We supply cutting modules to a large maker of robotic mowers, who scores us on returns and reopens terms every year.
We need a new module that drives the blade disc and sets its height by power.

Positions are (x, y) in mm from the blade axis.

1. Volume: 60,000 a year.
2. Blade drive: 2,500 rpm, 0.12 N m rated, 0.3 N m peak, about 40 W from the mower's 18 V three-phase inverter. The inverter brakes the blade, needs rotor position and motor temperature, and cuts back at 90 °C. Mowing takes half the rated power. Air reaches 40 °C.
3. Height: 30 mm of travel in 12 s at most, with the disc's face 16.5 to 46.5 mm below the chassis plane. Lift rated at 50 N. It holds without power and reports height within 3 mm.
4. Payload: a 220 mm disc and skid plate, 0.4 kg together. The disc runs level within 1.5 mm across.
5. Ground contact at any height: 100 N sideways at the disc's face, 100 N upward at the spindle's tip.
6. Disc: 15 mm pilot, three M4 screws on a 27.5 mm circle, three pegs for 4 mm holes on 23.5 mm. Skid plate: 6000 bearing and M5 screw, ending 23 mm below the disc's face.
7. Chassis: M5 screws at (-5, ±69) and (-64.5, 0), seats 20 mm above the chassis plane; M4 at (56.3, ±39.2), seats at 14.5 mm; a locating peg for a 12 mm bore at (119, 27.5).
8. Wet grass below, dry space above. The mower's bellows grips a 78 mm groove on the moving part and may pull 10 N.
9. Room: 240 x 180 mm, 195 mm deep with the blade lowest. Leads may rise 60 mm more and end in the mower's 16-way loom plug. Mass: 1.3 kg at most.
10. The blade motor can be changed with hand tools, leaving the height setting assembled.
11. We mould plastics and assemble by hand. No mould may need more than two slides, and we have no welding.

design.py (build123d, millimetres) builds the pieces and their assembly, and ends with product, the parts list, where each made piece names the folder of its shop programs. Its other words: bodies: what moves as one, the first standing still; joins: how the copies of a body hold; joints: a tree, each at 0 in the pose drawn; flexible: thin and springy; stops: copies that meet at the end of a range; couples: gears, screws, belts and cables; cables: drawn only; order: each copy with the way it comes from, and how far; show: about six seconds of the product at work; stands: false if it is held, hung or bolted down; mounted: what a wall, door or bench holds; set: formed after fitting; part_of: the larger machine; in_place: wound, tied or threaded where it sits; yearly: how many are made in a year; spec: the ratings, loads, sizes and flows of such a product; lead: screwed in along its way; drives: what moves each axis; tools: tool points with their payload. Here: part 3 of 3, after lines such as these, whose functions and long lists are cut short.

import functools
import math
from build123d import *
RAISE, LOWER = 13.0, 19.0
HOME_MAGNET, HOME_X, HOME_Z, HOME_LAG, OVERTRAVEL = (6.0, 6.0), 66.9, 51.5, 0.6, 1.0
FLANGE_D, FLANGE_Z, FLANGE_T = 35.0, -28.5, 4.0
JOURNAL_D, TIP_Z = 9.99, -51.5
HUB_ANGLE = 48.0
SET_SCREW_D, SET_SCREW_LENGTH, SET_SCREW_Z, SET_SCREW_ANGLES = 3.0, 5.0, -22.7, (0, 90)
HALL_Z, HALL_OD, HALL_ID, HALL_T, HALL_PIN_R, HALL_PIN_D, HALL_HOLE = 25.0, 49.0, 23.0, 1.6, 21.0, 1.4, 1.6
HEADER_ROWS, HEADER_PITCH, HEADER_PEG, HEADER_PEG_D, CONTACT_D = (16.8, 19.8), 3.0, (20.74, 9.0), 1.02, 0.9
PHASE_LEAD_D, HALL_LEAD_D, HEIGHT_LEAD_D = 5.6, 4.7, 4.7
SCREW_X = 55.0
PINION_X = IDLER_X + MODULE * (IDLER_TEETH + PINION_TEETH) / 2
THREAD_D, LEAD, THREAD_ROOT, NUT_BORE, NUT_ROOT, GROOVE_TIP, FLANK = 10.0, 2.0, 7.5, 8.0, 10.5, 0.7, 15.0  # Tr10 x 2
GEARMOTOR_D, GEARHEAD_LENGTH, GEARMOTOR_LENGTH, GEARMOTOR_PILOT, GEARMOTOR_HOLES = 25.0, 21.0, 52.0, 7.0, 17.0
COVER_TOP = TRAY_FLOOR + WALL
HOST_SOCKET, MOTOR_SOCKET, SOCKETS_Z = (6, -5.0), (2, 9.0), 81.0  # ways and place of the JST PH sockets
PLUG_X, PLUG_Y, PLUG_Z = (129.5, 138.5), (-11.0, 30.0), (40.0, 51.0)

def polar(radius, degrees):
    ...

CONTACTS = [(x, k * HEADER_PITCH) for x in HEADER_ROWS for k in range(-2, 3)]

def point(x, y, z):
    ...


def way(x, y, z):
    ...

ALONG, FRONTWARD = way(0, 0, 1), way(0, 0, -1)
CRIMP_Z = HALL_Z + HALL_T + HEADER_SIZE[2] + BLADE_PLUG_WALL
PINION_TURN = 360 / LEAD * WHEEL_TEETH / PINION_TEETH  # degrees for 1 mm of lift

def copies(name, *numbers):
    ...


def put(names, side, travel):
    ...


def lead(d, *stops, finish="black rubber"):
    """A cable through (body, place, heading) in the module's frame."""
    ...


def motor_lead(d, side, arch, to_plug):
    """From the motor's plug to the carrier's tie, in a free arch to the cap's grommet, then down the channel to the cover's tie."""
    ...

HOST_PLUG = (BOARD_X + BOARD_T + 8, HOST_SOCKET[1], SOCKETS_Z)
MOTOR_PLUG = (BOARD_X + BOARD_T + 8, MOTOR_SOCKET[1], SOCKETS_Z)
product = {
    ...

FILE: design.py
    # All rails come from the mower through the harness plug; its stop button and lift sensors cut both drives there.
    # Blade motor: three phases, 18 V, 2.5 A (6.3 A peak) in a phase, from the mower's inverter, which also brakes it; phase lead LiYY 3 x 0.75 mm2.
    # Rotor Hall latches and thermistor: 5 V, 20 mA, and four signals to the mower's controller; Hall lead LiYY 6 x 0.14 mm2.
    # At its rating the motor loses 8.6 W and its can rises 54 K; mowing takes half of that power. The mower cuts the current back when the thermistor reads 90 C.
    # Height board: 18 V through a 0.75 A fuse, two drive inputs, home and pulse outputs; height lead LiYY 6 x 0.14 mm2.
    # Gearmotor: 18 V, 0.13 A (0.32 A at the limit), from the height board's H-bridge; two cores of 0.25 mm2.
    "cables": [
        motor_lead(PHASE_LEAD_D, -1, [((27, -9, 134), (0.45, 1, 0.5)), ((32, 29, 130), (-0.1, 1, -0.8))],
                   [((109, 41, 33), (1, -0.25, 0.5)), ((PLUG_X[0] + 1, PLUG_Y[1], PLUG_Z[0] + 3), (1, -1.2, 0.2))]),
        motor_lead(HALL_LEAD_D, 1, [((37, -10, 127), (0.7, 1, 0.35)), ((45, 35, 120), (-0.3, 1, -0.5))],
                   [((108, 48, 37), (1, -0.45, 0.85)), ((PLUG_X[0], PLUG_Y[1] - 1.5, PLUG_Z[1] - 2.5), (1, -1.3, 0.1))]),
        # Each mated contact of the blade motor's plug is drawn as one wire, from its crimp to its pad
        *[lead(CONTACT_D, *[("carrier", (y, -x, z), (0, 0, -1)) for z in (CRIMP_Z, HALL_Z + HALL_T)], finish="brass") for x, y in CONTACTS],
        lead(HEIGHT_LEAD_D, ("frame", HOST_PLUG, (1, 0, 0)), ("frame", (104, -21, 72), (0.25, -1, -0.8)), ("frame", (116, -31, 50), (1, 0.2, -0.8)),
             ("frame", (PLUG_X[0] - 2, PLUG_Y[0], PLUG_Z[0] + 3.8), (-0.25, 1, 0.1))),
        lead(1.3, ("frame", MOTOR_PLUG, (1, 0, 0)), ("frame", (PINION_X, 8.5, COVER_TOP + GEARMOTOR_LENGTH + 3), (0.3, 0, -1)), finish="red plastic"),
        lead(1.3, ("frame", (MOTOR_PLUG[0], MOTOR_PLUG[1] - 1.5, SOCKETS_Z), (1, 0, 0)), ("frame", (93, 0, 82), (0.4, -1, 0)),
             ("frame", (PINION_X, -8.5, COVER_TOP + GEARMOTOR_LENGTH + 3), (0.1, -0.3, -1))),
    ],
    # To change the motor, its plug is pulled and the hub, which covers the motor screws, is slid off after its set screws. The gearmotor is jogged as the cover goes down.
    # The loom comes ready-made: it is laid through the cap's slot, plugged in at the motor, and then gets its grommet and ties.
    "order": [
        {"group": "shield", "steps": [{"put": ["Front shield-1"]}, put(["Bearing inner ring-1", "Bearing outer ring-1"], ALONG, 15), put("Bore circlip-1", ALONG, 10)]},
        {"group": "rotor", "steps": [
            {"put": ["Motor shaft-1"]}, put("Rotor core-1", ALONG, 45), put("Magnet ring-1", ALONG, 45), put(["Bearing inner ring-2", "Bearing outer ring-2"], ALONG, 12),
            put("@shield", FRONTWARD, 35), put("Shaft circlip-1", FRONTWARD, 25), put("Shaft seal-1", FRONTWARD, 22)]},
        {"group": "hall", "steps": [{"put": ["Hall board-1"]}, put("Blade socket-1", ALONG, 10)]},
        {"group": "stator", "steps": [{"put": ["Stator core-1", "Stator winding-1"]}, put("@hall", ALONG, 10)]},
        {"group": "motor", "steps": [
            {"put": ["Motor can-1"]}, put("Wave washer-1", FRONTWARD, 55), put("@stator", FRONTWARD, 50), put("@rotor", FRONTWARD, 55)]},
        {"group": "screw", "steps": [
            {"put": ["Lift screw-1"]}, {**put("Lift nut-1", ALONG, 42), "lead": LEAD, "at": point(SCREW_X, 0, 0)}]},
        {"group": "carrier", "steps": [
            {"put": ["Carrier-1"]}, put(copies("Compression limiter", 1, 2, 3), FRONTWARD, 12), put("Lower guide bush-1", ALONG, 55), put("Upper guide bush-1", ALONG, 12),
            put("Home magnet-1", ALONG, 35), put("Face gasket-1", ALONG, 100), put("@motor", ALONG, 118), put(copies("Motor screw", 1, 2, 3), FRONTWARD, 25), put("Hub-1", FRONTWARD, 20),
            *[{"put": [screw], "path": [way(*polar(FLANGE_D / 2, HUB_ANGLE + angle), 0), way(0, 0, -35)]} for screw, angle in zip(copies("Set screw", 1, 2), SET_SCREW_ANGLES)],
            put("@screw", ALONG, 80), put(copies("Tapping screw", 4, 5), ALONG, 40),
            {"put": ["Screw gear-1"], "path": [way(0, 0, -18), way(35, 0, 0)]}]},
        {"group": "idler", "steps": [{"put": ["Idler-1"]}, put("Pulse magnet-1", ALONG, 10)]},
        {"group": "cover", "steps": [
            {"put": ["Gear cover-1"]}, put("Flanged bush-2", FRONTWARD, 75), put(["Gearmotor-1", "Gearmotor shaft-1"], ALONG, 85), put(copies("Gearmotor screw", 1, 2), FRONTWARD, 15),
            put("Pinion-1", FRONTWARD, 15)]},
        {"group": "board", "steps": [{"put": ["Height board-1"]}, put(["Host socket-1", "Motor socket-1"], way(1, 0, 0), 10)]},
        {"put": ["Housing-1"]},
        put(["Flanged bush-1", "Idler pin-1", "Locating bush-1", *copies("Guide rod", 1, 2)], ALONG, 95),
        put("Thrust washer-1", ALONG, 90),
        put("@idler", ALONG, 85),
        put("@carrier", ALONG, 160),
        put("Thrust washer-2", ALONG, 20),
        put("@cover", ALONG, 85),
        put(copies("Tapping screw", 9, 10), ALONG, 85),
        put(copies("Tapping screw", 1, 2, 3), FRONTWARD, 35),
        put("Rear cap-1", ALONG, 30),
        put(copies("Tapping screw", 6, 7), ALONG, 25),
        put("@board", ALONG, 85),
        put("Board clamp-1", ALONG, 20),
        put("Tapping screw-8", ALONG, 25),
        put("Harness plug-1", ALONG, 55),
        put("Blade plug-1", ALONG, 80),
        put("Grommet-1", ALONG, 12),
        {"put": copies("Cable tie", 1, 2), "in_place": "tied"},
    ],
    "show": [
        {"move": {"pinion": (OVERTRAVEL - RAISE) * PINION_TURN}, "seconds": 1.2},
        {"move": {"spindle": 1080}, "seconds": 1.2, "steady": True},
        {"move": {"pinion": (LOWER - OVERTRAVEL) * PINION_TURN, "spindle": 3240}, "seconds": 2.4, "steady": True},
        {"move": {"pinion": 0, "spindle": 4320}, "seconds": 1.4, "steady": True},
    ],
    "spec": {"grams": 1000, "volts": 18, "watts": 40, "size": [217, 156, 161],
             "work": [{"drive": "pinion", "by": "motor", "out": "lift", "travel": 30, "newtons": 20, "rated": 50}],
             "loads": [{"on": "Hub-1", "newtons": 30, "way": FRONTWARD, "at": point(0, 0, FLANGE_Z)}, {"on": "Hub-1", "newtons": 100, "way": ALONG, "at": point(0, 0, TIP_Z)},
                       {"on": "Hub-1", "newtons": 100, "way": way(0, 1, 0), "at": point(0, 0, FLANGE_Z)},
                       {"joint": "spindle", "newton_metres": 0.3}, {"joint": "pinion", "newton_metres": 0.15}]},
}
